**Background**

We are a disinfection contractor and build the machines that our crews take to site. Crews now treat floors by hand with chemicals, at night, in clinics, schools and changing rooms. We need a small mobile robot that drives itself through an empty room and disinfects the floor and low furniture with UV-C light.

**Goals**

- Give the floor 10 mJ/cm² over a strip at least 200 mm wide, at 0.06 m/s or faster.
- Treat the floor to within 50 mm of a wall.
- Treat chosen spots on furniture, 500 to 600 mm above the floor and 200 mm from the robot, with 10 mJ/cm² in 90 s.
- Travel at 0.4 m/s between work areas.
- Run for 2 hours on a charge at an average draw of 130 W.
- Warn before the light comes on, and put it out when a person moves nearby. A stop control must cut light and drive without software.
- Stop before a stair edge, whichever way it travels.

**Constraints**

- At most 700 mm long, 400 mm wide and 750 mm high, to pass between and under furniture; at most 30 kg.
- Indoor floors, with slopes up to 5% and sills up to 5 mm.
- If it grounds on a hard object under its belly, no glass may break.
- Its top is wiped wet with alcohol disinfectant after each job.
- Batteries are 25.6 V nominal, to suit our chargers.
- A technician changes battery or lamp on site with hand tools, in 10 minutes.
- 20 robots a year.
- We have an assembly workshop with light machine tools, and regular suppliers for castings, machining, mouldings, printed parts, sheet metal, profiles, rubber, circuit boards and coating.

## Design

## What the brief asks of the machine

I take the weight as 260 N (26.5 kg), a little over my estimate of 24 kg. The hard cases are:

- **Sill:** a 100 mm wheel with 65 N on it needs 65 × 0.0218 = 1.4 N m to climb 5 mm by its own torque, and twice that if the rigid frame rests on two wheels.
- **Slope:** 13 N for a 5% slope, 13 N to gain 0.5 m/s² and about 13 N rolling drag make 39 N, or 39 × 0.05 / 4 = 0.49 N m a wheel.
- **Grounding:** all 260 N on one spot under the belly.
- **Walls:** the last 50 mm of floor, which wheels and body tend to keep dark.

## Reaching the wall decides the drive

| Choice | Taken | Alternative, and why it loses |
|---|---|---|
| Drive | Four mecanum wheels | Two driven wheels and castors: the robot runs along the wall, and 70 mm stays outside the lamp's opening |
| | | Four steered wheels: also go sideways, but need eight motors |
| Floor light | 18 W lamp in the nose, two LED boards under the belly | LEDs alone: about six 10 W boards for the same light |
| | | Lamp alone: about 10 mJ/cm² when new, with nothing left for ageing |
| Body | Slot-profile frame with a thin skin | Load-bearing folded tub: every bracket needs its own fixed hole |

The lamp lies across the nose. With the nose to the wall, the robot travels sideways, and the lamp's opening begins 16 mm behind the foremost screw heads. It may then stand 34 mm off the wall and still meet the 50 mm.

## Wheels and drives

Each wheel has nine rubber rollers at 45 degrees. Its gearmotor is coaxial with it and 100 mm long. Opposite motors lie back to back with 2 mm between them, which leads to a 300 mm track. The wheels stand outside a tub 230 mm wide.

| Per wheel | Needed | Given |
|---|---|---|
| Torque on a 5% slope | 0.49 N m | 1.5 rated |
| Torque on a 5 mm sill | 1.4 N m; 2.8 if two wheels carry all | 1.5 rated, 3.5 peak |
| Speed | 0.4 m/s | 95 rpm × 0.314 m = 0.50 m/s |

A gearbox shaft should not carry a mecanum wheel's side thrust. A stub axle in two 6802 bearings, 13 mm apart, does so, and the gearbox shaft only turns it. If two wheels carry everything, each has 130 N, with 70 N of thrust at peak torque. A slanted roller meets the floor up to 15 mm outboard of the wheel's middle, 57.3 mm from the inner bearing. The outer bearing then takes 130 × 57.3/13 + 70 × 50/13 = 840 N upright and, from the 70 N of drive, 70 × 57.3/13 = 310 N lengthwise: 900 N together, against a static rating of 1250 N. The axle's weakest section is its 12 mm spigot where the 8.1 mm bore still runs beneath it: 9.4 N m / 133 mm³ = 71 MPa. The notch at its step and the end screw's pull come on top; its safety against fatigue is to be worked out before release.

## Light on the floor, and off the plastic

I estimate 2.3 W on the floor over a strip 260 mm wide, with a tenth of the lamp's light lost in its FEP coat. At 0.06 m/s that gives 2.3 / (26 × 6) = 15 mJ/cm².

UV-C destroys nylon, and the hood is nylon. The lamp therefore sits in an aluminium box that opens only downward, over a guard about 90% open. Vent slots lie over the lamp's base, which shades all but their ends. The guard's cells are 66 × 24 mm, so a thin upright object could break a bare lamp and spill its mercury. The lamp is therefore bought with an FEP coat, 0.25 mm thick, that holds both glass and mercury.

The belly boards lie behind quartz in a heat sink. A 3 mm stainless grille bears on the sink, metal to metal. One bar, 8 mm wide and 44 mm long, clamped in the solid plate, sees 260 × 44 / 8 / 12 = 119 MPa. The ends give a little, so I expect nearer 150 MPa, against a yield of 205. The quartz floats 0.7 mm behind the grille; even with free ends across the sink's 60 mm opening, the bar would bend only 260 × 60³ / (48 × 193 000 × 18) = 0.34 mm.

A third, equal board in the mast treats furniture. Its window spans 493 to 653 mm above the floor, and a 60 mm fan cools its heat sink.

## Pieces, materials and processes at 20 a year

No piece but the roller earns a mould. Flat blanks carry most features, and printing takes the shapes that sheet cannot.

| Pieces | Material | Process, and what it asks |
|---|---|---|
| Wrapper, front wall, door, lid, grille | Stainless 304, 1.5 to 3 mm | Laser; wrapper rolled, front wall bent |
| Base plate, shelf, battery tray, lamp tray, mast housing and cover, wheel plates | Aluminium 5052, 1.5 to 4 mm | Laser, bent where needed; inner radius equals thickness, corners relieved |
| Reflector | Aluminium 1050, 1 mm | Laser and bend |
| Posts and rails | Aluminium 6063, 20 mm profile | Sawn, drilled; ends tapped where bolted; cross rails notched |
| Motor mounts, heat sinks, mast foot, ribbed head | Aluminium 6061 | Milled |
| Hubs; stub and roller axles | Aluminium 6061; stainless 303 | Turned; hubs also broached, stub axles milled and slotted |
| Roller; its bushes | EPDM; acetal | Moulded; turned |
| Hood, belly tray, sensor sockets | PA12 | Powder printed; metal inserts or sleeves at screws |
| Seals, strap pads; thermal pads | Foam; silicone | Cut flat |

Bought: gearmotors, bearings, battery, computer, scanner, camera, sensors, fans, lamp, ballast, quartz, switches and connectors.

## Keeping people and stairs safe

Stop button, lid switch and radio stop form one chain. It feeds the relay coils and transistor gates of drives and emitters, so any of them cuts both without software. Four motion detectors, one to a side, trip a latch on the controller board, which opens the emitters' relay. No software stands between, as a hung program would leave the light on. The latch stays tripped until the crew starts the robot anew and the warning has run, and it cannot be reset while a detector sees movement.

From 0.5 m/s the robot stops in 15 + 43 = 58 mm, with 30 ms delay and 2.9 m/s². Eight floor sensors look outward. Straight sideways, the rear wheels' beams land 136 mm beyond the wheel's outer face. Straight back, the corner beams land 152 mm beyond the line where the rear wheels touch the floor.

## Cables

Motor leads rise through grommets in the shelf. All that the lid carries hangs on one 730 mm loom with one keyed plug, so the lid can stand on the floor beside the robot before it is unplugged. The lamp's two leads plug into the front wall, and the hood cannot come off until they are pulled.

## Assembly and service

Drives go onto the base plate first, then belly emitter, battery tray, posts, shelf and top rails. The wheels follow. The front wall goes on, and the wrapper drops over the frame between the wheels. Nose, mast and lid, and last the battery, complete it.

Four screws free the battery door, which brings the battery's straps with it. For the lamp, pull two plugs, undo two screws and lift off the hood; the lamp snaps out from below.

## Check against the brief

| Target | Verdict |
|---|---|
| Floor dose, 200 mm strip | To be tested; 15 mJ/cm² estimated, or 14 if the FEP film named below takes a tenth of the LEDs' light. Both are means for new parts; a warm lamp and LEDs at 70% leave 9 + 3 = 12, before the lamp ages. On the lamp base's side, neither lit tube nor LED lies over the strip's last 24 mm; if these get under 10, longer belly boards must fill them |
| Within 50 mm of a wall | Along a wall the opening reaches, with the dose at its edge to be tested; missed in room corners, where about 70 × 70 mm stays outside the opening, of which the brief asks for 70 − 50 = 20 mm each way. The controller halts the robot there, the lamp's free end toward the corner, until the light that spreads past the opening has given the dose; how long is to be tested |
| Furniture spots | Missed: I estimate 60 s at 200 mm from the mast's window, but 200 mm beyond the wheels is 354 mm from it, which takes about 3 minutes. The mast must give (354 / 200)² × 60 / 90 = 2.1 times the light, and 2.1 / 0.7 = 3 times when new, as its LEDs may fade to 70%, with more cooling; to be tested |
| 0.4 m/s | Met: 0.50 |
| 2 h at 130 W | Met: 25.6 × 20 / 130 = 3.9 h |
| Warning before the light | A strip on each flank flashes first; missed from ahead and astern, where only its 2.5 mm edge shows. Lights must join it on front wall and round end |
| Light out on movement | To be tested, also for false alarms as the robot drives |
| Stop without software | Met |
| Stair edges | To be tested, also with slanting edges and dark floors |
| Size | Met: 597 × 353 × 672 mm |
| 30 kg | Met by estimate: 24 kg; weigh the first |
| 5% slope | Torque met; standing still missed: drag only matches the 13 N of pull; to be tested with the sprung feet named below |
| 5 mm sill | Met for clearance (11 mm under the belly) nose or tail first; grip to be tested. Missed sideways, as the wheel plates' eyes are 1.8 mm off the floor: the controller must turn the robot first |
| Grounding | Met by calculation for objects too wide for the grille's 20 × 18 mm cells; missed for a thinner one, which can reach the quartz. FEP film must replace it, over LEDs without glass lids; these have to be chosen, and the light they leave on the floor tested. Missed under the nose too, where an upright object that passes the lamp guard's 66 × 24 mm cells can crack the lamp inside its coat |
| Wet wiping of the top | Sealed but for eight lid and four display screws, which need sealing washers; to be tested, also for alcohol on the ABS bezel |
| 25.6 V | Met by the 25.6 V pack; whether the chargers suit the robot's GX12 socket and 3 A is to be asked of the buyer |
| 10-minute changes | To be tested |
| 20 a year | Met: one moulded piece |

Weak spots, all still open:

- Motion detectors miss a person who keeps still. Crews must still clear and lock the room. Thermopile sensors, which also see a still body, must join them on the latch; their reach is to be tested, and their number and places follow from it. The following model has neither these sensors nor the sprung feet, the brighter mast, the belly's film and new LEDs, the closer lamp guard, the end lights or the sealing washers; all hold up its release.
- There is no brake; shorted motor windings only slow a roll. Behind the motors a brake has no room, so two rubber feet under the round end must spring onto the floor when drive power goes, and be lifted by it. Pressed down with 60 N in all, they hold 18 N at a friction of 0.3, against 13 N of pull.
- A thin upright object can still pass the lamp guard and crack the tubes. The FEP coat holds the pieces unless it is pierced as well, and the lamp must then be changed. A closer guard must keep such objects out, and the light it costs be tested.
- The lamp runs warm in its box and may lose about a tenth of its light; the floor dose must be measured with it warm.

design.py (build123d, millimetres) builds the pieces and their assembly, and ends with product, the parts list, where each made piece names the folder of its shop programs. Its other words: bodies: what moves as one, the first standing still; joins: how the copies of a body hold; joints: a tree, each at 0 in the pose drawn; rolls: how it runs on the floor; cables: drawn only; order: each copy with the way it comes from, and how far; show: about six seconds of the product at work; along: threaded on before the wire is fixed; yearly: how many are made in a year; spec: the ratings, loads, sizes and flows of such a product; drives: what moves each axis; tolerances: datums, sizes and fits that matter, by piece. Part 1 of 4:

FILE: design.py
"""UV-C disinfection robot on four mecanum wheels. x runs to the round end, the origin is on the floor amid the wheels."""
import math
from functools import cache

from build123d import *


# Screws: ISO metric threads, ISO 273 medium holes
PITCH = {2.5: 0.45, 3: 0.5, 4: 0.7, 5: 0.8, 12: 1.0, 22: 1.0}
CLEAR = {2.5: 2.9, 3: 3.4, 4: 4.5, 5: 5.5, 12: 12.3, 22: 22.3}
COUNTERBORE, COUNTERSINK = {4: 8, 5: 9}, 6.9  # the countersink takes an ISO 10642 M3
SUNK_HEAD = 2.24  # ISO 10642, times the thread
CLINCH_HOLE, STANDOFF_HOLE, STANDOFF_H = 5.4, 4.2, 10
INSERT_D, INSERT_L = {3: 4, 4: 5}, {3: 6, 4: 8}
DRILL_POINT = 118
WASHER = (4.3, 9, 0.8)  # ISO 7089 M4

# Wheels
WHEELBASE, TRACK, WHEEL_D, WHEEL_W = 306, 300, 100, 48
AXLE_Z = WHEEL_D / 2
WHEEL_PHASE = {-1: 10, 1: 17}  # how far the front and the rear wheels stand turned
ROLLERS, ROLLER_ANGLE, ROLLER_D, ROLLER_L, ROLLER_END_D, ROLLER_BORE = 9, 45, 19, 46, 13.1, 8
ROLLER_R = (WHEEL_D - ROLLER_D) / 2
BUSH_D, BUSH_L, BUSH_BORE, BUSH_FLANGE_D, BUSH_FLANGE_T = 8.3, 14, 5.1, 10, 1
AXLE_D, AXLE_L, AXLE_THREAD = 5, 49, 8  # 1 of end play, of which the moulded rubber may take 0.5
PLATE_T, PLATE_BORE, PLATE_PCD, PLATE_SCREWS = 2, 22.3, 47.5, 6
TAB_TOP, TAB_R, TAB_ROOT, TOOTH_ROOT, TOOTH_CROWN = 45, 3.7, 33, 29.5, 1.6  # the eyes stay 1.8 off the floor; a loaded roller gives 0.5
HUB_D, HUB_FLANGE_T, HUB_NECK_D, HUB_SHOULDER_D = 58, 6, 22, 17
HUB_RECESS_D, HUB_RECESS_DEPTH, HUB_CHAMFER = 16, 7.5, 0.5

# Drives: a 42 mm planetary gearmotor turns a stub axle that runs in two 6802 bearings
MOTOR_Y = 101
GEARBOX_D, GEARBOX_L, MOTOR_D, MOTOR_L, ENCODER_D, ENCODER_L = 42, 38, 38, 46, 36, 16
PILOT_D, PILOT_L, GEARBOX_PCD, GEARBOX_THREAD = 25, 2, 35, 8
SHAFT_D, SHAFT_L, KEY_W, KEY_TOP, KEY_Z = 8, 22, 3, 5.2, (5, 18)  # DIN 6885 key 3 x 3
BEARING_BORE, BEARING_D, BEARING_W, BEARING_GAP = 15, 24, 5, 8
INNER_SPACER, OUTER_SPACER, PILOT_SPACER = (15.1, 17, BEARING_GAP), (21, 23.9, BEARING_GAP), (21, 23.9, 2)
PILOT_SEAT = PILOT_L + 0.2
BEARING_AT = PILOT_SEAT + PILOT_SPACER[2]  # the stub axle's flange turns inside this spacer, clear of the pilot's face
BEARINGS_TO = BEARING_AT + 2 * BEARING_W + BEARING_GAP
MOUNT_W, MOUNT_TOP, MOUNT_WALL, MOUNT_CHEEK, MOUNT_SLOT, MOUNT_LIP_D, MOUNT_CORNER = 66, 27, 9, 20, 44, 22, 14
MOUNT_NOSE_D, MOUNT_NOSE, MOUNT_SCREW_SEAT = 36, 24, 5
MOUNT_FEET, MOUNT_THREAD = [(x, z) for x in (-27.5, 27.5) for z in (2, -13)], 10
STUB_FROM, JOURNAL_TO, STUB_BORE, STUB_BORE_TO, KEYWAY_TO, KEYWAY_TOP = PILOT_L + 0.7, BEARINGS_TO - 0.3, 8.1, SHAFT_L + 1, 20, 5.4
SPIGOT_D, SPIGOT_PLAY, SPIGOT_TO, HEX, HEX_PLAY, STUB_END, STUB_THREAD = 12, 0.04, 40, 10, 0.1, 50, 11
HUB_AT = TRACK / 2 - MOTOR_Y  # from the gearbox's face to the wheel's middle
HUB_FROM, NECK_FROM, HUB_HEX_FROM, HUB_HEX_TO, HUB_BORE_TO = (z - HUB_AT for z in (BEARINGS_TO, MOUNT_NOSE + 0.5, SPIGOT_TO + 0.5, STUB_END + 1, STUB_END + 4))
VOLTS = 25.6
GEAR_RATIO, WHEEL_RPM, RATED_TORQUE, PEAK_TORQUE = 49, 95, 1.5, 3.5

# Tub and frame
TUB_W, TUB_T, FRONT_X, END_X, TUB_Z0, DECK_Z = 230, 1.5, -210, 173, 27, 358
LID_T, BASE_Z, BASE_T, HUB_NOTCH = 2, 24, 4, MOUNT_NOSE_D + 4
GASKET_T, GASKET_RIM, LID_SPACER = 2.5, 10, (4.3, 12, 1.6)  # foam, squeezed down to DIN 7349 washers
GASKET_GAP = LID_SPACER[2]
FLOOR_Z, RIM_Z, INNER_Y = BASE_Z + BASE_T, DECK_Z - LID_T - GASKET_GAP, TUB_W / 2 - TUB_T
PROFILE, SLOT_W, SLOT_LIP, SLOT_ROOM, SLOT_DEPTH, PROFILE_THREAD = 20, 6, 1.8, 11, 6, 15  # 20 x 20 slot 6 profile
POST_X, POST_Y = (FRONT_X + TUB_T + PROFILE / 2, -104, 104), INNER_Y - PROFILE / 2
RAIL_Z, RAIL_END, CROSS_X = RIM_Z - PROFILE / 2, END_X + 2, (-80, 140)
POST_L, CROSS_L = RAIL_Z - PROFILE / 2 - FLOOR_Z, 2 * POST_Y - PROFILE
FLANK_SCREWS = [(POST_X[0], RAIL_Z), (169, RAIL_Z), (POST_X[0], 93)]
CROSS_NOTCH = (16, SLOT_DEPTH)  # the panel's lead crosses the rail in it, and so lifts off with the lid
SILL_MOTION_AT = (20, 46)  # the near flank's motion detector, which also clamps the wrapper's foot to the battery tray
WALL_SCREW_Z, WALL_LIP = (150, 315), 16
LID_SCREW_X = (-175, -65, 45, 155)
VENT_SLOT, VENT_PITCH, VENTS = (40, 5), 12, 11
MID_X = -6  # middle of the mast and of the belly emitter

# Labels and operator panel
LABEL_T, PLACARD, PLACARD_AT = 0.5, 208, (4, 236)
END_LABEL_ANGLE, END_LABEL_Z = 84, (196, 322)
DECK_LABEL, DECK_LABEL_X = (118, 180), 114
BEZEL, BEZEL_T, BEZEL_X = (64, 164), 2, 211
DISPLAY, DISPLAY_FACE, DISPLAY_WINDOW, DISPLAY_HOLES = (36, 80), (25, 73), (16, 64), (31, 75)  # 16 x 2 LCD module, its holes
DISPLAY_H, DISPLAY_SPACER, BUTTON_Y = 9.5, 10, 62  # the module's frame stays under the lid
BEZEL_WINDOW, PANE_PLAY = (24, 72), 0.5  # a pane lies flush in it, sealed to the lid
STRIP, STRIP_Z, STRIP_LEAD_X, STRIP_OUTLET = (148, 8, 2.5), {-1: 34.5, 1: 210}, -77.5, (5, 7)

# Battery
BATTERY, HANDLE, HANDLE_BAR, HANDLE_Z = (166, 175, 125), (120, 24, 20), 7, 45
BATTERY_PLUG, BATTERY_FUSE = (16, 8, 24), (19, 5, 15)  # XT60; ATO blade
SOCKET_DEPTH, SOCKET_GRIP, BATTERY_SOCKET_X, BATTERY_SOCKET_Z = 8, 0.04, {"plug": 20, "fuse": -20}, 95
SHEET_T, TRAY_ARM, TRAY_WALL, SILL_WALL, SILL_HOLE = 2, 148, 26, 33, 14
STRAP_X, STRAP_W, STRAP_RAMP, STRAP_FLANGE, STRAP_SCREW_Z = (MID_X - 60, MID_X + 60), 20, (10, 3), 90, (98, 112)
ANCHOR_W, ANCHOR_SLOT, ANCHOR_BRIDGE, ANCHOR_SCREW_Y, ANCHOR_END = 30, 7, 8, -100, -109
PAD, PAD_Y, PAD_GAP, DOOR_PAD_X = (18, 40, 5), 62, 3.5, 36
BATTERY_Z, ANCHOR_Y, STRAP_TOP = FLOOR_Z + SHEET_T, -(BATTERY[1] + SHEET_T) / 2, BATTERY[2] + PAD_GAP + SHEET_T
DOORWAY, DOORWAY_TOP, DOOR_LAP, DOOR_EAR, DOOR_SCREW_Z = 180, 186, 9, 7, (95, 180)

# Shelf and what stands on it
SHELF_Z, SHELF_X, SHELF_WALL, SHELF_SCREW_Z = 195, (-206, 208), 24, 210
SHELF_TOP, BOARD_Z, BOARD_T = SHELF_Z + SHEET_T, SHELF_Z + STANDOFF_H, 1.6
POWER_BOARD, POWER_AT = (160, 84), (-18, 45)
CONTROLLER, CONTROLLER_AT = (130, 76), (-20, -48)
DRIVER, DRIVER_AT = (60, 76), {-1: (-120, -48), 1: (152, -48)}
BOARD_EDGE, BOARD_CORNER = 5, 3  # from the screws to a board's edges; its corners' radius
COMPUTER, COMPUTER_AT, COMPUTER_HOLES = (85, 56), (165, 54), [(x, y) for x in (-39, 19) for y in (-24.5, 24.5)]  # Raspberry Pi, 58 x 49
COMPUTER_INLET, MODULE_EAR = (-31.3, -25.5), 6
MODULES = {"Converter": ((32, 56, 18), (66, -48)), "Radio stop": ((36, 50, 20), (-138, 51))}
SHELF_WAYS = {"front": (-112, 6), "power": (81, 50), "rear": (150, 8)}
WAY_BORE, WAY_HOLE, LEAD_BORE, LEAD_HOLE, LEAD_WAY, GROMMET_LIP = 22, 26, 3.5, 8, 10, 1.5
CAMERA, CAMERA_Z, CAMERA_SCREWS, CAMERA_WINDOW = (25, 90, 25), 245, 45, (84, 19)
BRACKET_W, BRACKET_FOOT, BRACKET_SCREWS = 60, 26, 36
CAMERA_BACK = FRONT_X + TUB_T + 1 + CAMERA[0]
BRACKET_SCREW_X = CAMERA_BACK + 17

# Sockets on the boards
POWER_PLUGS = {"battery": (-72, 16), "switch": (-60, 26), "charge": (-62, -27), "front": (53, 27), "rear": (67, 27), "lamp": (73, 12), "belly 1": (65, 5), "belly 2": (73, -2),
               "mast": (68, -13), "strip 1": (54, -31), "strip 2": (64, -31), "tub fan": (-51, -31), "converter": (-40, -30), "stop": (-30, -31),
               "lid": (-20.5, -31), "radio": (-9, -29), "control": (28, -31)}
CONTROLLER_PLUGS = {"front": (-58, 0), "rear": (58, 0), "supply": (-50, 30), "power": (-26, 30), "computer": (-3, -30), "panel": (40, 13),
                    **{f"{kind} {k + 1}": (first + pitch * k, y) for kind, count, first, pitch, y in
                       (("drop", 4, -49, 11, -30), ("side drop", 4, 18, 10, -14), ("range", 5, -1, 11, 30), ("motion", 4, 11, 12, -30)) for k in range(count)}}
DRIVER_PLUGS = {"supply": (-12, 30), "left": (23, -13), "right": (23, 13), "control": (-4, -32)}
PLUG_H = 6

FLANK_FITTINGS = {"Aerial": (-78, 290), "Wi-Fi aerial": (-30, 290), "Motion detector": (18, 290), "Charge socket": (62, 290), "Main switch": (150, 290)}
TUB_FAN_AT, FILTER_T = (-155, 280), 6
RANGE_AT, FLANK_RANGE_AT, END_RANGE_AT = [(-72, 320), (72, 320)], [(-54, 250), (40, 250)], (0, 170)
# One motion detector of 120 degrees looks square out of each side, so that neighbouring fields cross at 30 degrees within 0.45 m of the tub.
MOTION_AT, END_MOTION_AT = (0, 300), (0, 338)
STOP_AT = (55, 312)  # beside the operator panel, behind the round end as seen from the mast's window
# Eight drop sensors look down and outward; from 0.5 m/s the robot stops in 58, with 30 ms of delay and 2.9 m/s2.
# Four beams meet the floor off the corners, at (-418, +-244) and (305, +-229). For sideways travel, four more leave the
# round end and meet the floor in line with the axles, 160 outboard of the rear wheels and 250 outboard of the front ones.
DROP_Z, DROP_Y, DROP_ROUND, DROP_TILT, DROP_SWING = 245, 72, (60, 215), 55, 35
DROP_WINDOW, DROP_SEAT, DROP_WEB, DROP_TUBE, DROP_THROAT, DROP_EARS, DROP_EAR = (22, 12), 17, 4, 23, 17, 34, (10, 9)
SIDE_DROP_ROUND = 77
SIDE_DROPS = {"near": (155, (WHEELBASE / 2, 310), DROP_SEAT, DROP_WINDOW[0]), "far": (262, (-WHEELBASE / 2, 400), 32, 30)}  # height, spot on the floor, seat and window's length
LID_SWITCH, LID_SWITCH_Y = (12, 34, 18), -50

# All that the lid carries hangs on one loom and one keyed plug
LID_SOCKET_AT, SOCKET_PLATE, SOCKET_PLATE_SCREWS = (-60, 315), (44, 56), 26
LID_PLUG, LID_PLUG_PIN = (24, 32), (15, 9)
LOOM_D, LOOM_Z, LOOM_CLIP_AT, PANEL_LEAD_D, PANEL_CLIP_X = 8, 326, (38, 30), 3, (115, 165)
CLIP_BASE, CLIP_NECK = (16, 16, 1.5), 3.5

# Nose emitter
NOSE_L, NOSE_W, NOSE_Z, NOSE_BAND, NOSE_T, NOSE_BACK, NOSE_SCREW_Z = 93, 260, 36, 27, 3, 46, 73
NOSE_X = FRONT_X - NOSE_L / 2
HOOD_T, HOOD_SHOULDER, HOOD_CROWN, HOOD_LEAN, HOOD_EDGE = 2.5, 113, 122, 2, 5
HOOD_Z, HOOD_BACK = NOSE_Z + NOSE_BAND, NOSE_L / 2 - NOSE_T - 0.5
HOOD_BOSS_Y, HOOD_BOSS_T, HOOD_POST_D, ROOF_SEAT_T = 116, INSERT_L[4] + 0.5, 10, 4
HOOD_SCREW_Z, HOOD_BOSS, HOOD_VENT, HOOD_VENT_PITCH, HOOD_VENTS, HOOD_VENT_Z = 53, 12, (30, 6), 36, 6, 100
GUARD_CELL, GUARD_BAR, GUARD_CELLS = (66, 24), 3, 8
LAMP_Z, LAMP_L, TUBE_D, TUBE_PITCH, LAMP_BASE, LAMP_FROM = 56, 217, 18, 21, (44, 28, 24), 104  # 2G11 twin tube, 17.5 and its coat
HOLDER, CLIP_Y, CLIP_W = (52, 20, 28), -70, 10
REFLECTOR_T, REFLECTOR_W, REFLECTOR_L = 1, 68, 252
REFLECTOR_SIDE_GAP, REFLECTOR_END_GAP = 0.5, 1.5  # over the tray's floor; the ends hang over its bends
REFLECTOR_SEAM, REFLECTOR_RELIEF, TAPE_T, TAPE_LAP = 0.2, 2.5, 0.1, 10  # at its corners
REFLECTOR_VENT, REFLECTOR_VENT_PITCH, REFLECTOR_VENTS, REFLECTOR_VENT_Y = (52, 2), 4, 4, 96  # in the shadow of the lamp's base
REFLECTOR_Z = LAMP_Z + HOLDER[2] / 2
REFLECTOR_SCREWS = [(x, y) for x in (-24, 24) for y in (-90, 66)]
BALLAST, BALLAST_Z, HOLDER_SCREWS = (32, 100, 22), 110, 40  # the ballast is inside the front wall, in the tub's air
LAMP_LEADS = [((-10, 74), 166), ((2, 48), 160)]  # where each leaves the roof, and how high it plugs into the front wall
LAMP_PLUG_D, LAMP_PLUG_L = 8, 9

# LED boards and belly emitter
LED_BOARD, LED_HOLES, LED_PLUG_Y, LED_PAD_T = (50, 180), [(x, y) for x in (-20, 20) for y in (-84, 0, 84)], 84, 0.5
LED_PITCH, LED_ROWS = 26, 6
BELLY, BELLY_Z, BELLY_R, BELLY_WALL, BELLY_FLOOR = (184, 330), 11, 30, 6, 2.5
BELLY_SCREWS, SLEEVE = [(x, y) for x in (-84, 84) for y in (-100, 100)], (4.5, 6, 8)  # metal sleeves take the screws' force
SINK, SINK_BASE, SINK_GROOVE, SINK_GROOVES, FIN_PITCH = (150, 304, 10), 5.5, 8, 13, 10
SINK_FINS_FROM, SINK_RELIEF, SINK_POCKET, POCKET_R = 120, 1.5, (52, 212, 7), 8
SINK_SCREWS, SINK_SCREW_SEAT = [(x, y) for x in (-69, 69) for y in (-60, 60)], 2.5
BELLY_BOARD_X, BELLY_WAY_Y, BELLY_WAY_D, SINK_WAY_D = (-33, 33), -98, 14, 10
BELLY_PANE, PANE_GASKET_T, PANE_GAP = (59, 219, 1.5), 1, 0.7  # each pane floats between two foam frames, squeezed by 30%
PANE_SEAT = (BELLY_PANE[0] + 2 * PANE_PLAY, BELLY_PANE[1] + 2 * PANE_PLAY, BELLY_PANE[2] + 2 * PANE_GAP)
GRILLE, GRILLE_R, GRILLE_CELL, GRILLE_SPINE = (SINK[0], 236, 3), 6, (20, 18), 4
GRILLE_SCREWS, GRILLE_THREAD = [(x, y) for x in (-68, 0, 68) for y in (-78, 0, 78)], 6
BELLY_RIB, BELLY_RIB_X = (2, 5), (-79, 79)
BELLY_DRAINS, DRAIN_D = [(x, y) for x in (-39, 39) for y in (-149, -127, 127, 149)], 5
SINK_Z = BASE_Z - SINK[2]

# Mast
MAST_W, MAST_D, MAST_Z0, MAST_Z1, MAST_T = 87, 44, 420, 672, 1.5
COVER_T, COVER_TOP, COVER_SCREWS = 3, 597, [(x, z) for x in (-36, 36) for z in (430, 587)]
HEAD_W, HEAD_Z, HEAD_T, HEAD_SCREWS = 76, (602, 669), 4, [(-31, 642), (31, 642)]
HEAD_SLOTS, HEAD_SLOT_Z, HEAD_GROOVE = [(-14, 3), (0, 5), (14, 3)], (607, 664), (2, 1.5)  # a groove is so much wider than its slot, and so deep
FAN, FAN_T, FAN_HOLES, FAN_THROAT, FAN_HUB, FAN_BLADES, FAN_Z = 60, 10, 50, 57, 26, 7, 507  # standard 60 mm fan frame
FOOT_W, FOOT_TOP, FOOT_BORE, FOOT_THREAD, FAN_LEAD_D = 72, 455, 25, {3: 7.5, 4: 8, 5: 12}, 10
FOOT_PLUGS = {"Bore plug": (2.2, FOOT_BORE, 10), "Fan lead plug": (1.6, FAN_LEAD_D, 6)}  # lead, hole and length
PLUG_SKIRT, PLUG_SQUEEZE = 1.5, 0.25
FOOT_BOLTS = [(x, y) for x in (-27, 27) for y in (-12, 11)]
FOOT_SCREWS, FAN_LEAD_AT = [(-9, 446), (9, 446), (9, 429)], (-6, 404)
MAST_SINK_Z, MAST_SINK_W, MAST_SINK_BASE, MAST_SINK_THREAD, LED_RECESS = (475, 668), 80, 4, 8, (58, 5)
MAST_FINS, MAST_FIN, MAST_FIN_GAP, MAST_FIN_DROP, MAST_DUCT, MAST_BOSS_Z = 3, 3, 10, 4, 53, 578
MAST_SINK_SCREWS = [(x, z) for x in (-35, 35) for z in (490, 655)]
MAST_BOARD_Z, EMITTER_WINDOW, PANE = 573, (44, 160), (56, 172, 2)
MAST_INNER, MAST_FRONT, MAST_BACK = MAST_W / 2 - MAST_T, COVER_T - MAST_D / 2, MAST_D / 2 - MAST_T
FOOT_HEAD, FOOT_DEPTH, FOOT_LEAD_IN = 2 * MAST_INNER - 0.6, MAST_BACK - 2 - MAST_FRONT, 1.5  # the play takes both coats and the bends' scatter
SCANNER_D, SCANNER_H, SCANNER_AT, SCANNER_SCREWS, SCANNER_WAY = 70, 50, (-21, -66), 34, 20  # screws, and a way that a USB plug passes
SCANNER_SPUR, SCANNER_SPUR_Z = (7, 3, 20), 15  # its radii and its length
BACKING, BACKING_T = (112, 184), 4

X, Y, Z = Vector(1, 0, 0), Vector(0, 1, 0), Vector(0, 0, 1)
SIDES = (-1, 1)
ON_TOP, BELOW = (Align.CENTER, Align.CENTER, Align.MIN), (Align.CENTER, Align.CENTER, Align.MAX)


def grid(width, length, centre=(0, 0)):
    return [(centre[0] + i * width / 2, centre[1] + j * length / 2) for i in SIDES for j in SIDES]


def circle(diameter, count, start=0):
    turns = [math.radians(start + 360 * k / count) for k in range(count)]
    return [(diameter / 2 * math.cos(a), diameter / 2 * math.sin(a)) for a in turns]


def board_holes(size):
    corners = grid(size[0] - 2 * BOARD_EDGE, size[1] - 2 * BOARD_EDGE)
    return corners + [(0, s * (size[1] / 2 - BOARD_EDGE)) for s in SIDES if size == POWER_BOARD]


def facing(point, way):
    """A place at point whose z axis points along way."""
    return Location(Plane(point, x_dir=Y if abs(way.X) > 0.9 else X, z_dir=way))


def upright(point, way):
    """The same on a wall, with y up."""
    return Location(Plane(point, x_dir=Z.cross(way), z_dir=way))


def on_end(spot, depth=0):
    """A place on the round end, depth under its skin."""
    way = X.rotate(Axis.Z, spot[0])
    return upright(Vector(END_X, 0, spot[1]) + way * (TUB_W / 2 - depth), way)


def drill_depth(d, thread):
    return thread + 3 * PITCH[d]


def point_length(d):
    return d / 2 / math.tan(math.radians(DRILL_POINT / 2))


@cache
def tapped(d, thread):
    """A blind tapped hole, down from z = 0, with its core hole and the drill's point."""
    core, deep = d - PITCH[d], drill_depth(d, thread)
    outline = [(0, 0), (d / 2, 0), (d / 2, -thread), (core / 2, -thread), (core / 2, -deep), (0, -deep - point_length(core))]
    return Solid.revolve(Face(Wire.make_polygon([(r, 0, z) for r, z in outline])), 360, Axis.Z)


def bent(line, t):
    """The section of a sheet t thick whose middle follows line; the bends' inner radius is t."""
    points = [Vector(p) for p in line]
    ways = [(b - a).normalized() for a, b in zip(points, points[1:])]
    pairs = list(zip([ways[0], *ways], [*ways, ways[-1]]))
    mitres = [Z.cross(u + v) * (t / 2 / (1 + u.dot(v))) for u, v in pairs]
    with BuildSketch(mode=Mode.PRIVATE) as section:
        Polygon(*(p - m for p, m in zip(points, mitres)), *[p + m for p, m in zip(points, mitres)][::-1], align=None)
        for p, m, (u, v) in list(zip(points, mitres, pairs))[1:-1]:
            inward = m * math.copysign(1, u.cross(v).Z)
            fillet(section.vertices().sort_by_distance(p + inward)[0], t)
            fillet(section.vertices().sort_by_distance(p - inward)[0], 2 * t)
    return section.sketch


def channel(width, height, t, z=0):
    """The section of a U, width by height outside, standing on z."""
    half = (width - t) / 2
    return bent([(-half, z + height), (-half, z + t / 2), (half, z + t / 2), (half, z + height)], t)


def deck_outline(inset=0.0, front=None):
    """The tub's D-shaped plan, drawn in by inset."""
    half, front = TUB_W / 2 - inset, FRONT_X + inset if front is None else front
    with BuildSketch(mode=Mode.PRIVATE) as plan:
        with BuildLine():
            Polyline((END_X, half), (front, half), (front, -half), (END_X, -half))
            ThreePointArc((END_X, -half), (END_X + half, 0), (END_X, half))
        make_face()
    return plan.sketch


# Wheels: z is the wheel's axis and points outward

def wheel_plate(hand):
    """Side plate, its outer face at z = 0; nine tabs are bent square to the rollers."""
    angle, bend_r = math.radians(ROLLER_ANGLE), 2 * PLATE_T
    seat = AXLE_L / 2 + PLATE_T
    bend_x = (seat - WHEEL_W / 2 * math.cos(angle)) / math.sin(angle) - bend_r * math.tan(angle / 2)
    eye = (WHEEL_W / 2 - seat * math.cos(angle)) / math.sin(angle) - bend_r * math.tan(angle / 2)
    top, bend_axis = TAB_TOP, Axis((bend_x, 0, -bend_r), Y)
    with BuildPart() as tab:
        with BuildSketch(Plane.YZ.offset(bend_x)):
            with Locations(((TAB_ROOT + top) / 2, -PLATE_T / 2)):
                Rectangle(top - TAB_ROOT, PLATE_T)
        revolve(axis=bend_axis, revolution_arc=ROLLER_ANGLE)
        with BuildSketch(Plane((bend_x + bend_r * math.sin(angle), 0, bend_r * (math.cos(angle) - 1)), x_dir=X.rotate(Axis.Y, ROLLER_ANGLE), z_dir=Z.rotate(Axis.Y, ROLLER_ANGLE))):
            with BuildLine():
                heel = Vector(eye, ROLLER_R) + Vector(TAB_R, 0).rotate(Axis.Z, -61)
                brow = Vector(eye, ROLLER_R) + Vector(TAB_R, 0).rotate(Axis.Z, 81)
                Polyline(heel, (0, TAB_ROOT), (0, top), brow)
                ThreePointArc(brow, (eye + TAB_R, ROLLER_R), heel)
            make_face()
            with Locations((eye, ROLLER_R)):
                Circle(CLEAR[3] / 2, mode=Mode.SUBTRACT)
        extrude(amount=-PLATE_T)
    with BuildPart() as plate:
        with BuildSketch():
            with BuildLine():
                for k in range(ROLLERS):
                    tip, root, gullet = (Vector(p).rotate(Axis.Z, -360 * k / ROLLERS) for p in ((bend_x, top), (bend_x, TOOTH_ROOT + 2), (bend_x + 2, TOOTH_ROOT)))
                    Line(tip, root)
                    RadiusArc(root, gullet, -2)
                    SagittaArc(gullet, tip.rotate(Axis.Z, -360 / ROLLERS), TOOTH_CROWN)
            make_face()
            Circle(PLATE_BORE / 2, mode=Mode.SUBTRACT)
            with Locations(*circle(PLATE_PCD, PLATE_SCREWS, 90)):
                Circle(CLEAR[4] / 2, mode=Mode.SUBTRACT)
        extrude(amount=PLATE_T, dir=-Z)
        with PolarLocations(0, ROLLERS):
            add(tab.part)
        if hand < 0:
            mirror(about=Plane.YZ, mode=Mode.REPLACE)
    return plate.part


def make_right_hand_plate():
    return wheel_plate(1)


def make_left_hand_plate():
    return wheel_plate(-1)


def make_roller():
    """Rubber of 90 Shore A; the barrel's arc keeps the wheel's outline round."""
    end, half = ROLLER_END_D / 2, ROLLER_L / 2
    with BuildPart() as roller:
        with BuildSketch(Plane.XZ):
            with BuildLine():
                Polyline((end, half), (ROLLER_BORE / 2, half), (ROLLER_BORE / 2, -half), (end, -half))
                ThreePointArc((end, -half), (ROLLER_D / 2, 0), (end, half))
            make_face()
        revolve(axis=Axis.Z)
    return roller.part


def make_roller_bush():
    """Plain bearing; its flange takes the roller's thrust."""
    with BuildPart() as bush:
        Cylinder(BUSH_D / 2, BUSH_L, align=BELOW)
        chamfer(bush.edges().sort_by(Axis.Z)[0], HUB_CHAMFER)
        Cylinder(BUSH_FLANGE_D / 2, BUSH_FLANGE_T, align=ON_TOP)
        Hole(BUSH_BORE / 2)
    return bush.part


def make_roller_axle():
    with BuildPart() as axle:
        Cylinder(AXLE_D / 2, AXLE_L)
        chamfer(axle.edges().filter_by(GeomType.CIRCLE), 0.3)
        with Locations(*(facing(Z * s * AXLE_L / 2, Z * s) for s in SIDES)):
            add(tapped(3, AXLE_THREAD), mode=Mode.SUBTRACT)
    return axle.part


def make_hub():
    """A spool between the plates. The stub axle's spigot centres it and its hexagon drives it; the end screw draws its shoulder onto the bearings."""
    face, end, neck, rim = WHEEL_W / 2 - PLATE_T, WHEEL_W / 2, HUB_NECK_D / 2, HUB_D / 2
    inner, floor, c = face - HUB_FLANGE_T, WHEEL_W / 2 - HUB_RECESS_DEPTH, HUB_CHAMFER
    with BuildPart() as hub:
        with BuildSketch(Plane.XZ):
            Polygon((SPIGOT_D / 2 + c, HUB_FROM), (HUB_SHOULDER_D / 2, HUB_FROM), (HUB_SHOULDER_D / 2, NECK_FROM), (neck - c, NECK_FROM), (neck, NECK_FROM + c), (neck, -face),
                    (rim - c, -face), (rim, c - face), (rim, -inner), (neck, -inner), (neck, inner), (rim, inner), (rim, face - c), (rim - c, face),
                    (neck, face), (neck, end - c), (neck - c, end), (HUB_RECESS_D / 2, end), (HUB_RECESS_D / 2, floor), (CLEAR[4] / 2, floor),
                    (CLEAR[4] / 2, HUB_BORE_TO), (HEX / 2, HUB_BORE_TO), (HEX / 2, HUB_HEX_FROM), (SPIGOT_D / 2, HUB_HEX_FROM), (SPIGOT_D / 2, HUB_FROM + c), align=None)
        revolve(axis=Axis.Z)
        with BuildSketch(Plane.XY.offset(HUB_HEX_FROM)):
            RegularPolygon(HEX / 2 + 0.01, 6, major_radius=False)
        extrude(amount=HUB_HEX_TO - HUB_HEX_FROM, mode=Mode.SUBTRACT)
        with Locations(*circle(PLATE_PCD, PLATE_SCREWS, 90)):
            Hole(2)
    return hub.part


# Drives: z = 0 is the gearbox's face, y points up

def make_motor_mount():
    """Takes the gearbox's 25 mm pilot and both bearings in one stepped bore; its lip and a spacer on the pilot's rim shut the bearings in."""
    low = FLOOR_Z - AXLE_Z
    with BuildPart() as mount:
        with BuildSketch(Plane.XY.offset(-MOUNT_CHEEK)) as outline:
            with Locations((0, (MOUNT_TOP + low) / 2)):
                Rectangle(MOUNT_W, MOUNT_TOP - low)
            fillet(outline.vertices().group_by(Axis.Y)[-1], MOUNT_CORNER)
        extrude(amount=MOUNT_CHEEK + MOUNT_WALL)
        Cylinder(MOUNT_NOSE_D / 2, MOUNT_NOSE, align=ON_TOP)
        with BuildSketch():
            with Locations((0, -MOUNT_SLOT / 2)):
                SlotCenterToCenter(MOUNT_SLOT, MOUNT_SLOT, rotation=90)
        extrude(amount=-MOUNT_CHEEK, mode=Mode.SUBTRACT)
        Hole(MOUNT_LIP_D / 2)
        Hole(BEARING_D / 2, BEARINGS_TO)
        Hole(PILOT_D / 2, PILOT_SEAT)
        Cone(PILOT_D / 2 + HUB_CHAMFER, PILOT_D / 2, HUB_CHAMFER, align=ON_TOP, mode=Mode.SUBTRACT)
        with Locations(*((x, y, MOUNT_NOSE) for x, y in circle(GEARBOX_PCD, 4, 45))):
            CounterBoreHole(CLEAR[4] / 2, COUNTERBORE[4] / 2, MOUNT_NOSE - MOUNT_SCREW_SEAT, MOUNT_NOSE)
        with Locations(*(facing((x, low, z), -Y) for x, z in MOUNT_FEET)):
            add(tapped(5, MOUNT_THREAD), mode=Mode.SUBTRACT)
    return mount.part


def make_stub_axle():
    """The gearbox's keyed shaft floats in its bore, and gives torque only."""
    c, spigot, journal = HUB_CHAMFER, (SPIGOT_D - SPIGOT_PLAY) / 2, BEARING_BORE / 2
    with BuildPart() as axle:
        with BuildSketch(Plane.XZ):
            Polygon((STUB_BORE / 2 + c, STUB_FROM), (HUB_SHOULDER_D / 2, STUB_FROM), (HUB_SHOULDER_D / 2, BEARING_AT), (journal, BEARING_AT), (journal, JOURNAL_TO - c),
                    (journal - c, JOURNAL_TO), (spigot, JOURNAL_TO), (spigot, STUB_END - 3 * c), (spigot - 3 * c, STUB_END), (0, STUB_END), (0, STUB_BORE_TO),
                    (STUB_BORE / 2, STUB_BORE_TO), (STUB_BORE / 2, STUB_FROM + c), align=None)
        revolve(axis=Axis.Z)
        with BuildSketch(Plane.XY.offset(SPIGOT_TO)):
            Circle(SPIGOT_D)
            RegularPolygon((HEX - HEX_PLAY) / 2, 6, major_radius=False, mode=Mode.SUBTRACT)
        extrude(amount=STUB_END - SPIGOT_TO, mode=Mode.SUBTRACT)
        Box(KEYWAY_TOP, KEY_W, KEYWAY_TO, align=(Align.MIN, Align.CENTER, Align.MIN), mode=Mode.SUBTRACT)
        with Locations((0, 0, STUB_END)):
            add(tapped(4, STUB_THREAD), mode=Mode.SUBTRACT)
    return axle.part


def make_gearmotor():
    with BuildPart() as motor:
        z = 0
        for d, length in ((GEARBOX_D, GEARBOX_L), (MOTOR_D, MOTOR_L), (ENCODER_D, ENCODER_L)):
            with Locations((0, 0, z)):
                Cylinder(d / 2, length, align=BELOW)
            z -= length
        chamfer(motor.edges().filter_by(GeomType.CIRCLE).sort_by(Axis.Z)[0], 1.5)
        with Locations((0, ENCODER_D / 2, z + ENCODER_L / 2)):
            Box(18, 2 * PLUG_H, 7)  # six-pole socket
        Cylinder(PILOT_D / 2 - 0.02, PILOT_L, align=ON_TOP)
        Hole(SHAFT_D / 2 + 0.02, 20)
        with Locations(*circle(GEARBOX_PCD, 4, 45)):
            Hole(2, GEARBOX_THREAD)
    return motor.part


def make_gearmotor_shaft():
    with BuildPart() as shaft:
        with Locations((0, 0, SHAFT_L)):
            Cylinder(SHAFT_D / 2 - 0.01, SHAFT_L + 19.95, align=BELOW)
            chamfer(shaft.edges().sort_by(Axis.Z)[-1], HUB_CHAMFER)
        with BuildSketch(Plane.YZ), Locations((0, sum(KEY_Z) / 2)):
            SlotOverall(KEY_Z[1] - KEY_Z[0], KEY_W - 0.02, rotation=90)
        extrude(amount=KEY_TOP)
    return shaft.part


def ring(bore, outside, height):
    with BuildPart() as piece:
        Cylinder(outside / 2, height, align=ON_TOP)
        Hole(bore / 2)
    return piece.part


# Base, frame and tub: drawn where they stand

def make_base_plate():
    with BuildPart() as base:
        with BuildSketch(Plane.XY.offset(BASE_Z)) as plan:
            add(deck_outline(TUB_T + 0.5))
            fillet(plan.vertices().group_by(Axis.X)[0], 2)
            for d, spots in ((CLEAR[5], POST_AT + MOUNT_BOLTS), (4, BASE_THREADS), (BELLY_WAY_D, BELLY_WAYS), (CLEAR[4], SCREW_TIPS)):
                with Locations(*spots):
                    Circle(d / 2, mode=Mode.SUBTRACT)
            with Locations(*((s * WHEELBASE / 2, 0) for s in SIDES)), GridLocations(0, VENT_PITCH, 1, VENTS):
                SlotOverall(*VENT_SLOT, mode=Mode.SUBTRACT)
        extrude(amount=BASE_T)
    return base.part


def profile_outline():
    """Corners of the slot profile's section."""
    half, lip, floor = PROFILE / 2, PROFILE / 2 - SLOT_LIP, PROFILE / 2 - SLOT_DEPTH
    wall = [(half, SLOT_W / 2), (lip, SLOT_W / 2), (lip, SLOT_ROOM / 2), (lip - 1.6, SLOT_ROOM / 2), (floor, floor - 1.1)]
    side = [(half, 0.5 - half), *((x, -y) for x, y in wall), *wall[::-1], (half, half - 0.5)]
    return [tuple(round(v, 3) for v in tuple(Vector(p).rotate(Axis.Z, 90 * k))[:2]) for k in range(4) for p in side]


def slot_profile(length, tapped_ends):
    """Along z from 0."""
    with BuildPart() as bar:
        with BuildSketch():
            Polygon(*profile_outline(), align=None)
            Circle((5 - PITCH[5]) / 2, mode=Mode.SUBTRACT)
        extrude(amount=length)
        if tapped_ends:
            with Locations((0, 0, 0), (0, 0, length)):
                Hole(2.5, PROFILE_THREAD)
    return bar.part


def make_post():
    """y points outward; a sunk screw goes through it into the shelf."""
    with BuildPart() as post:
        add(slot_profile(POST_L, True))
        with Locations(facing((0, PROFILE / 2, SHELF_SCREW_Z - FLOOR_Z), Y)):
            CounterBoreHole(CLEAR[4] / 2 + 0.25, COUNTERBORE[5] / 2, SLOT_DEPTH, PROFILE)
    return post.part


def make_cross_rail():
    """y points up."""
    with BuildPart() as rail:
        add(slot_profile(CROSS_L, True))
        with Locations(facing((0, PROFILE / 2, CROSS_L / 2), Y)):
            Box(2 * PROFILE, *CROSS_NOTCH, align=BELOW, mode=Mode.SUBTRACT)
    return rail.part


def top_rail(side):
    """Along z from the front end; y points up. Sunk screws draw it onto the posts and the cross rails."""
    start = FRONT_X + TUB_T
    with BuildPart() as rail:
        add(slot_profile(RAIL_END - start, False))
        with Locations(*(facing((0, PROFILE / 2, x - start), Y) for x in POST_X), *(facing((side * PROFILE / 2, 0, x - start), X * side) for x in CROSS_X)):
            CounterBoreHole(CLEAR[5] / 2, COUNTERBORE[5] / 2, SLOT_DEPTH, PROFILE)
    return rail.part


def make_left_rail():
    return top_rail(-1)


def make_right_rail():
    return top_rail(1)


def aimed(place, spot):
    """The tilt and the swing that send a beam from place to a spot on the floor."""
    way = Plane(place).to_local_coords(Vector(spot)).normalized()
    return math.degrees(math.acos(way.Z)), math.degrees(math.atan2(way.X, -way.Y))


def drop_seat(piece):
    """Where the sensor sits in its socket."""
    _, tilt, swing, seat, _ = DROP_KINDS[piece]
    return Rot(0, 0, swing) * Rot(tilt, 0, 0) * Pos(0, 0, -seat)


def drop_ears(piece):
    """Where a drop sensor's socket is screwed to a flat wall or to the round end."""
    curved, _, swing, _, _ = DROP_KINDS[piece]
    spots = [X.rotate(Axis.Z, swing) * s * DROP_EARS / 2 for s in SIDES]
    return [Pos(0, p.Y, -INNER_Y) * Rot(0, math.degrees(p.X / INNER_Y), 0) * Pos(0, 0, INNER_Y) if curved else Pos(p) for p in spots]


def drop_openings(k):
    """The k-th drop sensor's window and screw holes."""
    piece, place = DROPS[k]
    _, tilt, swing, _, window = DROP_KINDS[piece]
    with BuildPart(mode=Mode.PRIVATE) as openings:
        with BuildSketch(Plane(place * Rot(0, 0, swing))), Locations((0, -TUB_T / 2 * math.tan(math.radians(tilt)))):
            SlotOverall(window, DROP_WINDOW[1], rotation=90)
        extrude(amount=2 * TUB_T, both=True)
        with Locations(*DROP_FIXINGS[k]):
            Cylinder(CLEAR[3] / 2 + 0.2, 4 * TUB_T)
    return openings.part


def drop_socket(piece):
    """Holds a drop sensor aslant behind its window; z = 0 is the wall's inside."""
    (curved, tilt, swing, seat, _), (width, depth) = DROP_KINDS[piece], DROP_EAR
    back = seat + DROP_WEB
    with BuildPart() as socket:
        with BuildSketch(Plane.XY.offset(1)):
            SlotCenterToCenter(DROP_EARS + 2, width, rotation=swing)
        extrude(amount=-depth - 2)
        with Locations(drop_seat(piece) * Pos(0, 0, -DROP_WEB)):
            Cylinder(DROP_TUBE / 2, 2 * back, align=ON_TOP)
            Hole(CLEAR[12] / 2 + 0.1)
        with Locations(drop_seat(piece)):
            Cylinder(DROP_THROAT / 2, 2 * back, align=ON_TOP, mode=Mode.SUBTRACT)
            if tilt > DROP_TILT:  # the throat is open toward the wall, where it would leave a feather edge
                Box(DROP_WINDOW[1], DROP_TUBE, 2 * back, align=(Align.CENTER, Align.MIN, Align.MIN), mode=Mode.SUBTRACT)
        if curved:
            with Locations(facing((0, 0, -INNER_Y), Y)):
                Cylinder(INNER_Y, 4 * back, mode=Mode.INTERSECT)
        else:
            split(bisect_by=Plane.XY, keep=Keep.BOTTOM)
        with Locations(*drop_ears(piece)):
            Hole(INSERT_D[3] / 2, INSERT_L[3] + 1.5)
    return socket.part


def make_front_sensor_socket():
    return drop_socket("Front sensor socket")


def make_rear_sensor_socket():
    return drop_socket("Rear sensor socket")


def make_left_near_socket():
    return drop_socket("Left near socket")


def make_right_near_socket():
    return drop_socket("Right near socket")


def make_left_far_socket():
    return drop_socket("Left far socket")


def make_right_far_socket():
    return drop_socket("Right far socket")


def make_wrapper():
    """Both flanks and the round end in one rolled sheet."""
    near, far = Plane.XZ.offset(INNER_Y), Plane.XZ.offset(-TUB_W / 2)
    with BuildPart() as wrapper:
        with BuildSketch(Plane.XY.offset(TUB_Z0)):
            add(deck_outline())
            add(deck_outline(TUB_T, FRONT_X - 1), mode=Mode.SUBTRACT)
        extrude(amount=RIM_Z - TUB_Z0)
        with BuildSketch(near, far):
            with Locations(*FLANK_SCREWS):
                Circle(CLEAR[4] / 2 + 0.25)
            with Locations(*((s * WHEELBASE / 2, AXLE_Z - HUB_NOTCH / 2) for s in SIDES)):
                SlotCenterToCenter(HUB_NOTCH, HUB_NOTCH, rotation=90)
        extrude(amount=TUB_T, mode=Mode.SUBTRACT)
        with BuildSketch(near):
            with Locations(SILL_MOTION_AT):
                Circle(CLEAR[12] / 2)
            with Locations((STRIP_LEAD_X, STRIP_Z[-1])):
                RectangleRounded(*STRIP_OUTLET, 0.5)
        extrude(amount=TUB_T, mode=Mode.SUBTRACT)
        with BuildSketch(far):  # battery's doorway, controls and air inlet
            RectangleRounded(DOORWAY, 2 * DOORWAY_TOP, 6)
            with Locations(*DOOR_HOLES):
                Circle(CLEAR[4] / 2 + 0.25)
            with Locations((STRIP_LEAD_X, STRIP_Z[1])):
                RectangleRounded(*STRIP_OUTLET, 0.5)
            with Locations(*FLANK_RANGE_AT):
                Circle(CLEAR[12] / 2)
            for name, spot in FLANK_FITTINGS.items():
                with Locations(spot):
                    Circle(CLEAR[BARRELS[name][0]] / 2)
            with Locations(TUB_FAN_AT):
                Circle(FAN_THROAT / 2)
            with Locations(*grid(FAN_HOLES, FAN_HOLES, TUB_FAN_AT)):
                Circle(CLEAR[3] / 2)
        extrude(amount=TUB_T, mode=Mode.SUBTRACT)
        for d, spots in ((12, [END_RANGE_AT, END_MOTION_AT]), (22, [STOP_AT])):
            with Locations(*map(on_end, spots)):
                Hole(CLEAR[d] / 2, 3 * TUB_T)
        for k in range(2, len(DROPS)):
            add(drop_openings(k), mode=Mode.SUBTRACT)
    return wrapper.part


def make_battery_door():
    """Covers the doorway in the far flank and carries the battery's straps; it is narrower below, to pass between the wheels."""
    foot, ear, top, knee = DOORWAY / 2 + DOOR_LAP, POST_X[2] + DOOR_EAR, DOORWAY_TOP + DOOR_LAP, DOOR_SCREW_Z[0] - DOOR_EAR
    half = [(foot, TUB_Z0), (foot, knee - 2 * (ear - foot)), (ear, knee), (ear, top)]
    with BuildPart() as door:
        with BuildSketch(Plane.XZ.offset(-TUB_W / 2)) as outline:
            Polygon(*half, *((-x, z) for x, z in half[::-1]), align=None)
            fillet(outline.vertices(), 4)
            with Locations(*DOOR_HOLES, *STRAP_HOLES):
                Circle(CLEAR[4] / 2 + 0.25, mode=Mode.SUBTRACT)
        extrude(amount=TUB_T, dir=Y)
    return door.part


def make_front_wall():
    """Its lip carries the lid."""
    face, mid, lip_from = Plane.YZ.offset(FRONT_X), FRONT_X + TUB_T / 2, RIM_Z - 2 * TUB_T
    with BuildPart() as wall:
        with BuildSketch(face):
            with Locations((0, (TUB_Z0 + RIM_Z) / 2)):
                Rectangle(2 * INNER_Y - 0.6, RIM_Z - TUB_Z0)
            with Locations((0, RIM_Z)):
                Rectangle(CROSS_L, 2 * (RIM_Z - lip_from + 2), mode=Mode.SUBTRACT)
            for d, spots in ((CLEAR[4] + 0.5, [(s * POST_Y, z) for s in SIDES for z in (*WALL_SCREW_Z, NOSE_SCREW_Z)]), (CLEAR[3], BALLAST_HOLES),
                             (CLEAR[12], [*RANGE_AT, MOTION_AT, *LAMP_SOCKET_AT])):
                with Locations(*spots):
                    Circle(d / 2, mode=Mode.SUBTRACT)
            with Locations((0, CAMERA_Z)):
                SlotOverall(*CAMERA_WINDOW, mode=Mode.SUBTRACT)
        extrude(amount=TUB_T)
        lip = Plane.XZ * bent([(mid, lip_from - 3), (mid, RIM_Z - TUB_T / 2), (FRONT_X + WALL_LIP, RIM_Z - TUB_T / 2)], TUB_T)
        extrude(lip, amount=CROSS_L / 2 - 2, both=True)
        for k in (0, 1):
            add(drop_openings(k), mode=Mode.SUBTRACT)
    return wall.part


def mast_holes():
    """What passes through lid and backing plate, as (diameter, places)."""
    return [(CLEAR[5], [(MID_X + x, y) for x, y in FOOT_BOLTS]), (FOOT_BORE, [(MID_X, 0)]),
            (CLEAR[3], grid(SCANNER_SCREWS, SCANNER_SCREWS, SCANNER_AT)), (SCANNER_WAY, [SCANNER_AT])]


def panel_holes():
    return [(CLEAR[2.5], grid(*DISPLAY_HOLES, (BEZEL_X, 0))), (CLEAR[12], [(BEZEL_X, s * BUTTON_Y) for s in SIDES])]


def make_lid():
    with BuildPart() as lid:
        with BuildSketch(Plane.XY.offset(DECK_Z)) as plan:
            add(deck_outline())
            fillet(plan.vertices().group_by(Axis.X)[0], 2)
            for d, spots in [(CLEAR[4] + 0.5, LID_SCREWS), *mast_holes(), *panel_holes()]:
                with Locations(*spots):
                    Circle(d / 2, mode=Mode.SUBTRACT)
            with Locations((BEZEL_X, 0)):
                RectangleRounded(*DISPLAY_WINDOW, 1, mode=Mode.SUBTRACT)
        extrude(amount=-LID_T)
    return lid.part


def make_lid_gasket():
    """Lies on the rim and on all four rails."""
    with BuildPart() as gasket:
        with BuildSketch(Plane.XY.offset(DECK_Z - LID_T)):
            add(deck_outline())
            add(deck_outline(GASKET_RIM, FRONT_X + WALL_LIP), mode=Mode.SUBTRACT)
            with Locations(*(((FRONT_X + END_X) / 2, s * POST_Y) for s in SIDES)):
                Rectangle(END_X - FRONT_X, PROFILE)
            with Locations(*((x, 0) for x in CROSS_X)):
                Rectangle(PROFILE, CROSS_L + 2)
            with Locations(*LID_SCREWS):
                Circle(LID_SPACER[1] / 2 + 0.25, mode=Mode.SUBTRACT)
        extrude(amount=-GASKET_T)
    return gasket.part


def make_backing_plate():
    """Stiffens the lid under mast and scanner."""
    with BuildPart() as plate:
        with BuildSketch(Plane.XY.offset(DECK_Z - LID_T)):
            with Locations((MID_X, 0)):
                RectangleRounded(*BACKING, 6)
            for d, spots in mast_holes():
                with Locations(*spots):
                    Circle(d / 2, mode=Mode.SUBTRACT)
        extrude(amount=-BACKING_T)
    return plate.part


def make_panel_bezel():
    with BuildPart() as bezel:
        with BuildSketch(Plane.XY.offset(DECK_Z)):
            with Locations((BEZEL_X, 0)):
                RectangleRounded(*BEZEL, 3)
                RectangleRounded(*BEZEL_WINDOW, 2, mode=Mode.SUBTRACT)
            for d, spots in panel_holes():
                with Locations(*spots):
                    Circle(d / 2, mode=Mode.SUBTRACT)
        extrude(amount=BEZEL_T)
    return bezel.part


def pane(width, length, thickness, corner):
    with BuildPart() as sheet:
        with BuildSketch():
            RectangleRounded(width, length, corner)
        extrude(amount=thickness)
    return sheet.part


def make_display_pane():
    """Clear PET, which bears alcohol; it laps the lid's opening by 3.5 all round."""
    return pane(*(size - 2 * PANE_PLAY for size in BEZEL_WINDOW), BEZEL_T, 2 - PANE_PLAY)

def make_socket_plate():
    """Hangs on the rear cross rail and carries the lid's socket, whose middle is the origin."""
    rail, (width, height) = RAIL_Z - LID_SOCKET_AT[1], SOCKET_PLATE
    with BuildPart() as plate:
        with BuildSketch():
            with Locations((0, rail + 8 - height / 2)):
                RectangleRounded(width, height, 4)
            Circle(CLEAR[22] / 2, mode=Mode.SUBTRACT)
            with Locations(*((s * SOCKET_PLATE_SCREWS / 2, rail) for s in SIDES)):
                Circle(CLEAR[4] / 2, mode=Mode.SUBTRACT)
        extrude(amount=-SHEET_T)
    return plate.part


def label(width, height):
    return pane(width, height, LABEL_T, 1)


def make_placard():
    return label(PLACARD, PLACARD)


def make_deck_label():
    return label(*DECK_LABEL)


def make_end_label():
    """Follows the round end, whose axis is z."""
    with BuildPart() as sheet:
        with BuildSketch(Plane.XZ.rotated((0, 0, -END_LABEL_ANGLE / 2))):
            with Locations(((TUB_W + LABEL_T) / 2, sum(END_LABEL_Z) / 2)):
                Rectangle(LABEL_T, END_LABEL_Z[1] - END_LABEL_Z[0])
        revolve(axis=Axis.Z, revolution_arc=END_LABEL_ANGLE)
    return sheet.part


# Battery and shelf

def make_battery_tray():
    """The battery slides in between its end walls; its side wall holds the foot of the wrapper."""
    wall, floor = SHEET_T / 2 - INNER_Y, FLOOR_Z + SHEET_T / 2
    with BuildPart() as tray:
        extrude(Plane.YZ * bent([(wall, FLOOR_Z + SILL_WALL), (wall, floor), (INNER_Y - 0.5, floor)], SHEET_T), amount=TRAY_ARM / 2, both=True)
        extrude(Plane.XZ * channel(BATTERY[0] + 4 * SHEET_T + 1, TRAY_WALL, SHEET_T, FLOOR_Z), amount=BATTERY[1] / 2 - 8, both=True)
        for d, spots in ((CLEAR[4], ANCHOR_SCREWS), (CLEAR[5], [(MID_X + x, y) for x, y in SINK_SCREWS]), (BELLY_WAY_D, BELLY_WAYS)):
            with Locations(*((x, y, FLOOR_Z) for x, y in spots)):
                Hole(d / 2, SHEET_T)
        with Locations(facing((SILL_MOTION_AT[0], wall, SILL_MOTION_AT[1]), Y)):
            Hole(SILL_HOLE / 2, SHEET_T)
    return tray.part


def make_strap_anchor():
    """Stops the battery, or its handle if it comes the wrong way round; its slot takes the strap's tongue."""
    with BuildPart() as anchor:
        section = Plane.YZ * bent([(ANCHOR_END, SHEET_T / 2), (ANCHOR_Y, SHEET_T / 2), (ANCHOR_Y, STRAP_TOP + ANCHOR_BRIDGE)], SHEET_T)
        extrude(section, amount=ANCHOR_W / 2, both=True)
        with Locations((0, ANCHOR_SCREW_Y)):
            Hole(CLEAR[4] / 2, SHEET_T)
        with Locations((0, ANCHOR_Y, STRAP_TOP)):
            Box(STRAP_W + 3, 2 * SHEET_T, ANCHOR_SLOT, align=BELOW, mode=Mode.SUBTRACT)
    return anchor.part


def make_battery_strap():
    """Stands on the door; as the door goes on, its ramped tongue draws it down into the anchor."""
    top, tongue, flange = STRAP_TOP - SHEET_T / 2, ANCHOR_Y - SHEET_T, (TUB_W - SHEET_T) / 2
    with BuildPart() as strap:
        section = Plane.YZ * bent([(tongue - STRAP_RAMP[0], top - STRAP_RAMP[1]), (tongue, top), (flange, top), (flange, STRAP_FLANGE)], SHEET_T)
        extrude(section, amount=STRAP_W / 2, both=True)
        with Locations(*(facing((0, flange, z), Y) for z in STRAP_SCREW_Z)):
            Hole(CLINCH_HOLE / 2, SHEET_T)
    return strap.part


def make_strap_pad():
    """Foam, which the straps squeeze onto the battery, and the door onto its handle."""
    with BuildPart() as pad:
        with BuildSketch():
            RectangleRounded(*PAD[:2], 2)
        extrude(amount=-PAD[2])
    return pad.part


def make_battery():
    """Handle, socket and fuse holder face the door; no pole is bare."""
    width, reach, height = HANDLE
    with BuildPart() as battery:
        Box(*BATTERY, align=ON_TOP)
        fillet(battery.edges().filter_by(Axis.Z), 6)
        with BuildSketch(Plane.XY.offset(HANDLE_Z)), Locations((0, BATTERY[1] / 2)):
            RectangleRounded(width, 2 * reach, 4)
            RectangleRounded(width - 2 * HANDLE_BAR, 2 * (reach - HANDLE_BAR), 3, mode=Mode.SUBTRACT)
        extrude(amount=height / 2, both=True)
        for name, (across, thick, _) in (("plug", BATTERY_PLUG), ("fuse", BATTERY_FUSE)):
            with Locations(BATTERY_SOCKETS[name]):
                Box(across, thick - SOCKET_GRIP, SOCKET_DEPTH, align=ON_TOP, mode=Mode.SUBTRACT)
    return battery.part


def make_shelf():
    with BuildPart() as shelf:
        extrude(Plane.YZ.offset(SHELF_X[0]) * channel(CROSS_L, SHELF_WALL, SHEET_T, SHELF_Z), amount=SHELF_X[1] - SHELF_X[0], dir=X)
        for d, spots in ((STANDOFF_HOLE, BOARD_POSTS + COMPUTER_POSTS), (CLINCH_HOLE, SHELF_NUTS), (WAY_HOLE, SHELF_WAYS.values())):
            with Locations(*((x, y, SHELF_Z) for x, y in spots)):
                Hole(d / 2, SHEET_T)
        with Locations(*(facing((x, 0, SHELF_SCREW_Z), Y) for x in POST_X)):
            Hole(CLINCH_HOLE / 2, TUB_W)
    return shelf.part


def make_camera_bracket():
    back, foot = CAMERA_BACK + SHEET_T / 2, SHELF_TOP + SHEET_T / 2
    with BuildPart() as bracket:
        extrude(Plane.XZ * bent([(back, CAMERA_Z + 10), (back, foot), (CAMERA_BACK + BRACKET_FOOT, foot)], SHEET_T), amount=BRACKET_W / 2, both=True)
        with Locations(*((BRACKET_SCREW_X, s * BRACKET_SCREWS / 2, SHELF_TOP) for s in SIDES)):
            Hole(CLEAR[4] / 2 + 0.25, SHEET_T)
        with Locations(*(facing((CAMERA_BACK, s * CAMERA_SCREWS / 2, CAMERA_Z), X) for s in SIDES)):
            Hole(CLEAR[3] / 2, SHEET_T)
    return bracket.part


def bare_board(size, holes):
    with BuildPart() as board:
        with BuildSketch():
            RectangleRounded(*size, BOARD_CORNER)
            with Locations(*holes):
                Circle(1.6, mode=Mode.SUBTRACT)
        extrude(amount=BOARD_T)
    return board.part


def make_power_board():
    return bare_board(POWER_BOARD, board_holes(POWER_BOARD))


def make_controller_board():
    return bare_board(CONTROLLER, board_holes(CONTROLLER))


def make_driver_board():
    return bare_board(DRIVER, board_holes(DRIVER))


def make_led_board():
    return bare_board(LED_BOARD, LED_HOLES)


def make_thermal_pad():
    """Filled silicone between an LED board and its heat sink."""
    with BuildPart() as pad:
        with BuildSketch():
            RectangleRounded(*LED_BOARD, BOARD_CORNER)
            with Locations(*LED_HOLES):
                Circle(CLEAR[3] / 2, mode=Mode.SUBTRACT)
        extrude(amount=-LED_PAD_T)
    return pad.part


def make_computer():
    with BuildPart() as computer:
        with BuildSketch():
            RectangleRounded(*COMPUTER, 3)
            with Locations(*COMPUTER_HOLES):
                Circle(1.35, mode=Mode.SUBTRACT)
        extrude(amount=BOARD_T)
        # network and USB sockets, pin header, processor with its cooler, USB-C inlet
        for x, y, size in ((33, 18, (21, 16, 13.5)), (35, -1, (17, 14, 16)), (35, -19, (17, 14, 16)), (-10, 24.5, (51, 5, 8.5)), (-13, 3, (15, 15, 9)), (*COMPUTER_INLET, (9, 7, 3.2))):
            with Locations((x, y, BOARD_T)):
                Box(*size, align=ON_TOP)
    return computer.part


def module(size, screw=4):
    """A bought box with two screw ears."""
    with BuildPart() as box:
        Box(*size, align=ON_TOP)
        fillet(box.edges().filter_by(Axis.Z), 3)
        with BuildSketch():
            RectangleRounded(14, size[1] + 4 * MODULE_EAR, 3)
            with Locations(*((0, y) for y in ears(size))):
                Circle(CLEAR[screw] / 2, mode=Mode.SUBTRACT)
        extrude(amount=SHEET_T)
    return box.part


def ears(size):
    return [s * (size[1] / 2 + MODULE_EAR) for s in SIDES]


def make_depth_camera():
    """z = 0 is its back; it looks along -z."""
    with BuildPart() as camera:
        with BuildSketch():
            RectangleRounded(CAMERA[1], CAMERA[2], 10)
        extrude(amount=-CAMERA[0])
        with Locations(*((s * CAMERA_SCREWS / 2, 0) for s in SIDES)):
            Hole(1.5, 6)
        with Locations(*((x, 0, -CAMERA[0]) for x in (-30, -18, 5, 32))):
            Hole(4, 1)
    return camera.part


# Nose emitter: x = 0 is its middle

def make_lamp_tray():
    """The grey band under the hood; its floor is the lamp's guard. Its corners are open reliefs"""
    side, floor, t = (NOSE_L - NOSE_T) / 2, NOSE_Z + NOSE_T / 2, NOSE_T
    with BuildPart() as tray:
        section = Plane.XZ * bent([(-side, NOSE_Z + NOSE_BAND), (-side, floor), (side, floor), (side, NOSE_Z + NOSE_BACK)], t)
        extrude(section, amount=NOSE_W / 2 - 2 * t - 0.5, both=True)
        extrude(Plane.YZ * channel(NOSE_W, NOSE_BAND, t, NOSE_Z), amount=NOSE_L / 2 - 2 * t - 0.5, both=True)
        with BuildSketch(Plane.XY.offset(NOSE_Z)):
            with GridLocations(0, GUARD_CELL[1] + GUARD_BAR, 1, GUARD_CELLS):
                RectangleRounded(*GUARD_CELL, 3)
        extrude(amount=t, mode=Mode.SUBTRACT)
        with Locations(*(facing((side, s * POST_Y, NOSE_SCREW_Z), X) for s in SIDES), *HOOD_BOSSES):
            Hole(CLEAR[4] / 2 + 0.25, t)
    return tray.part
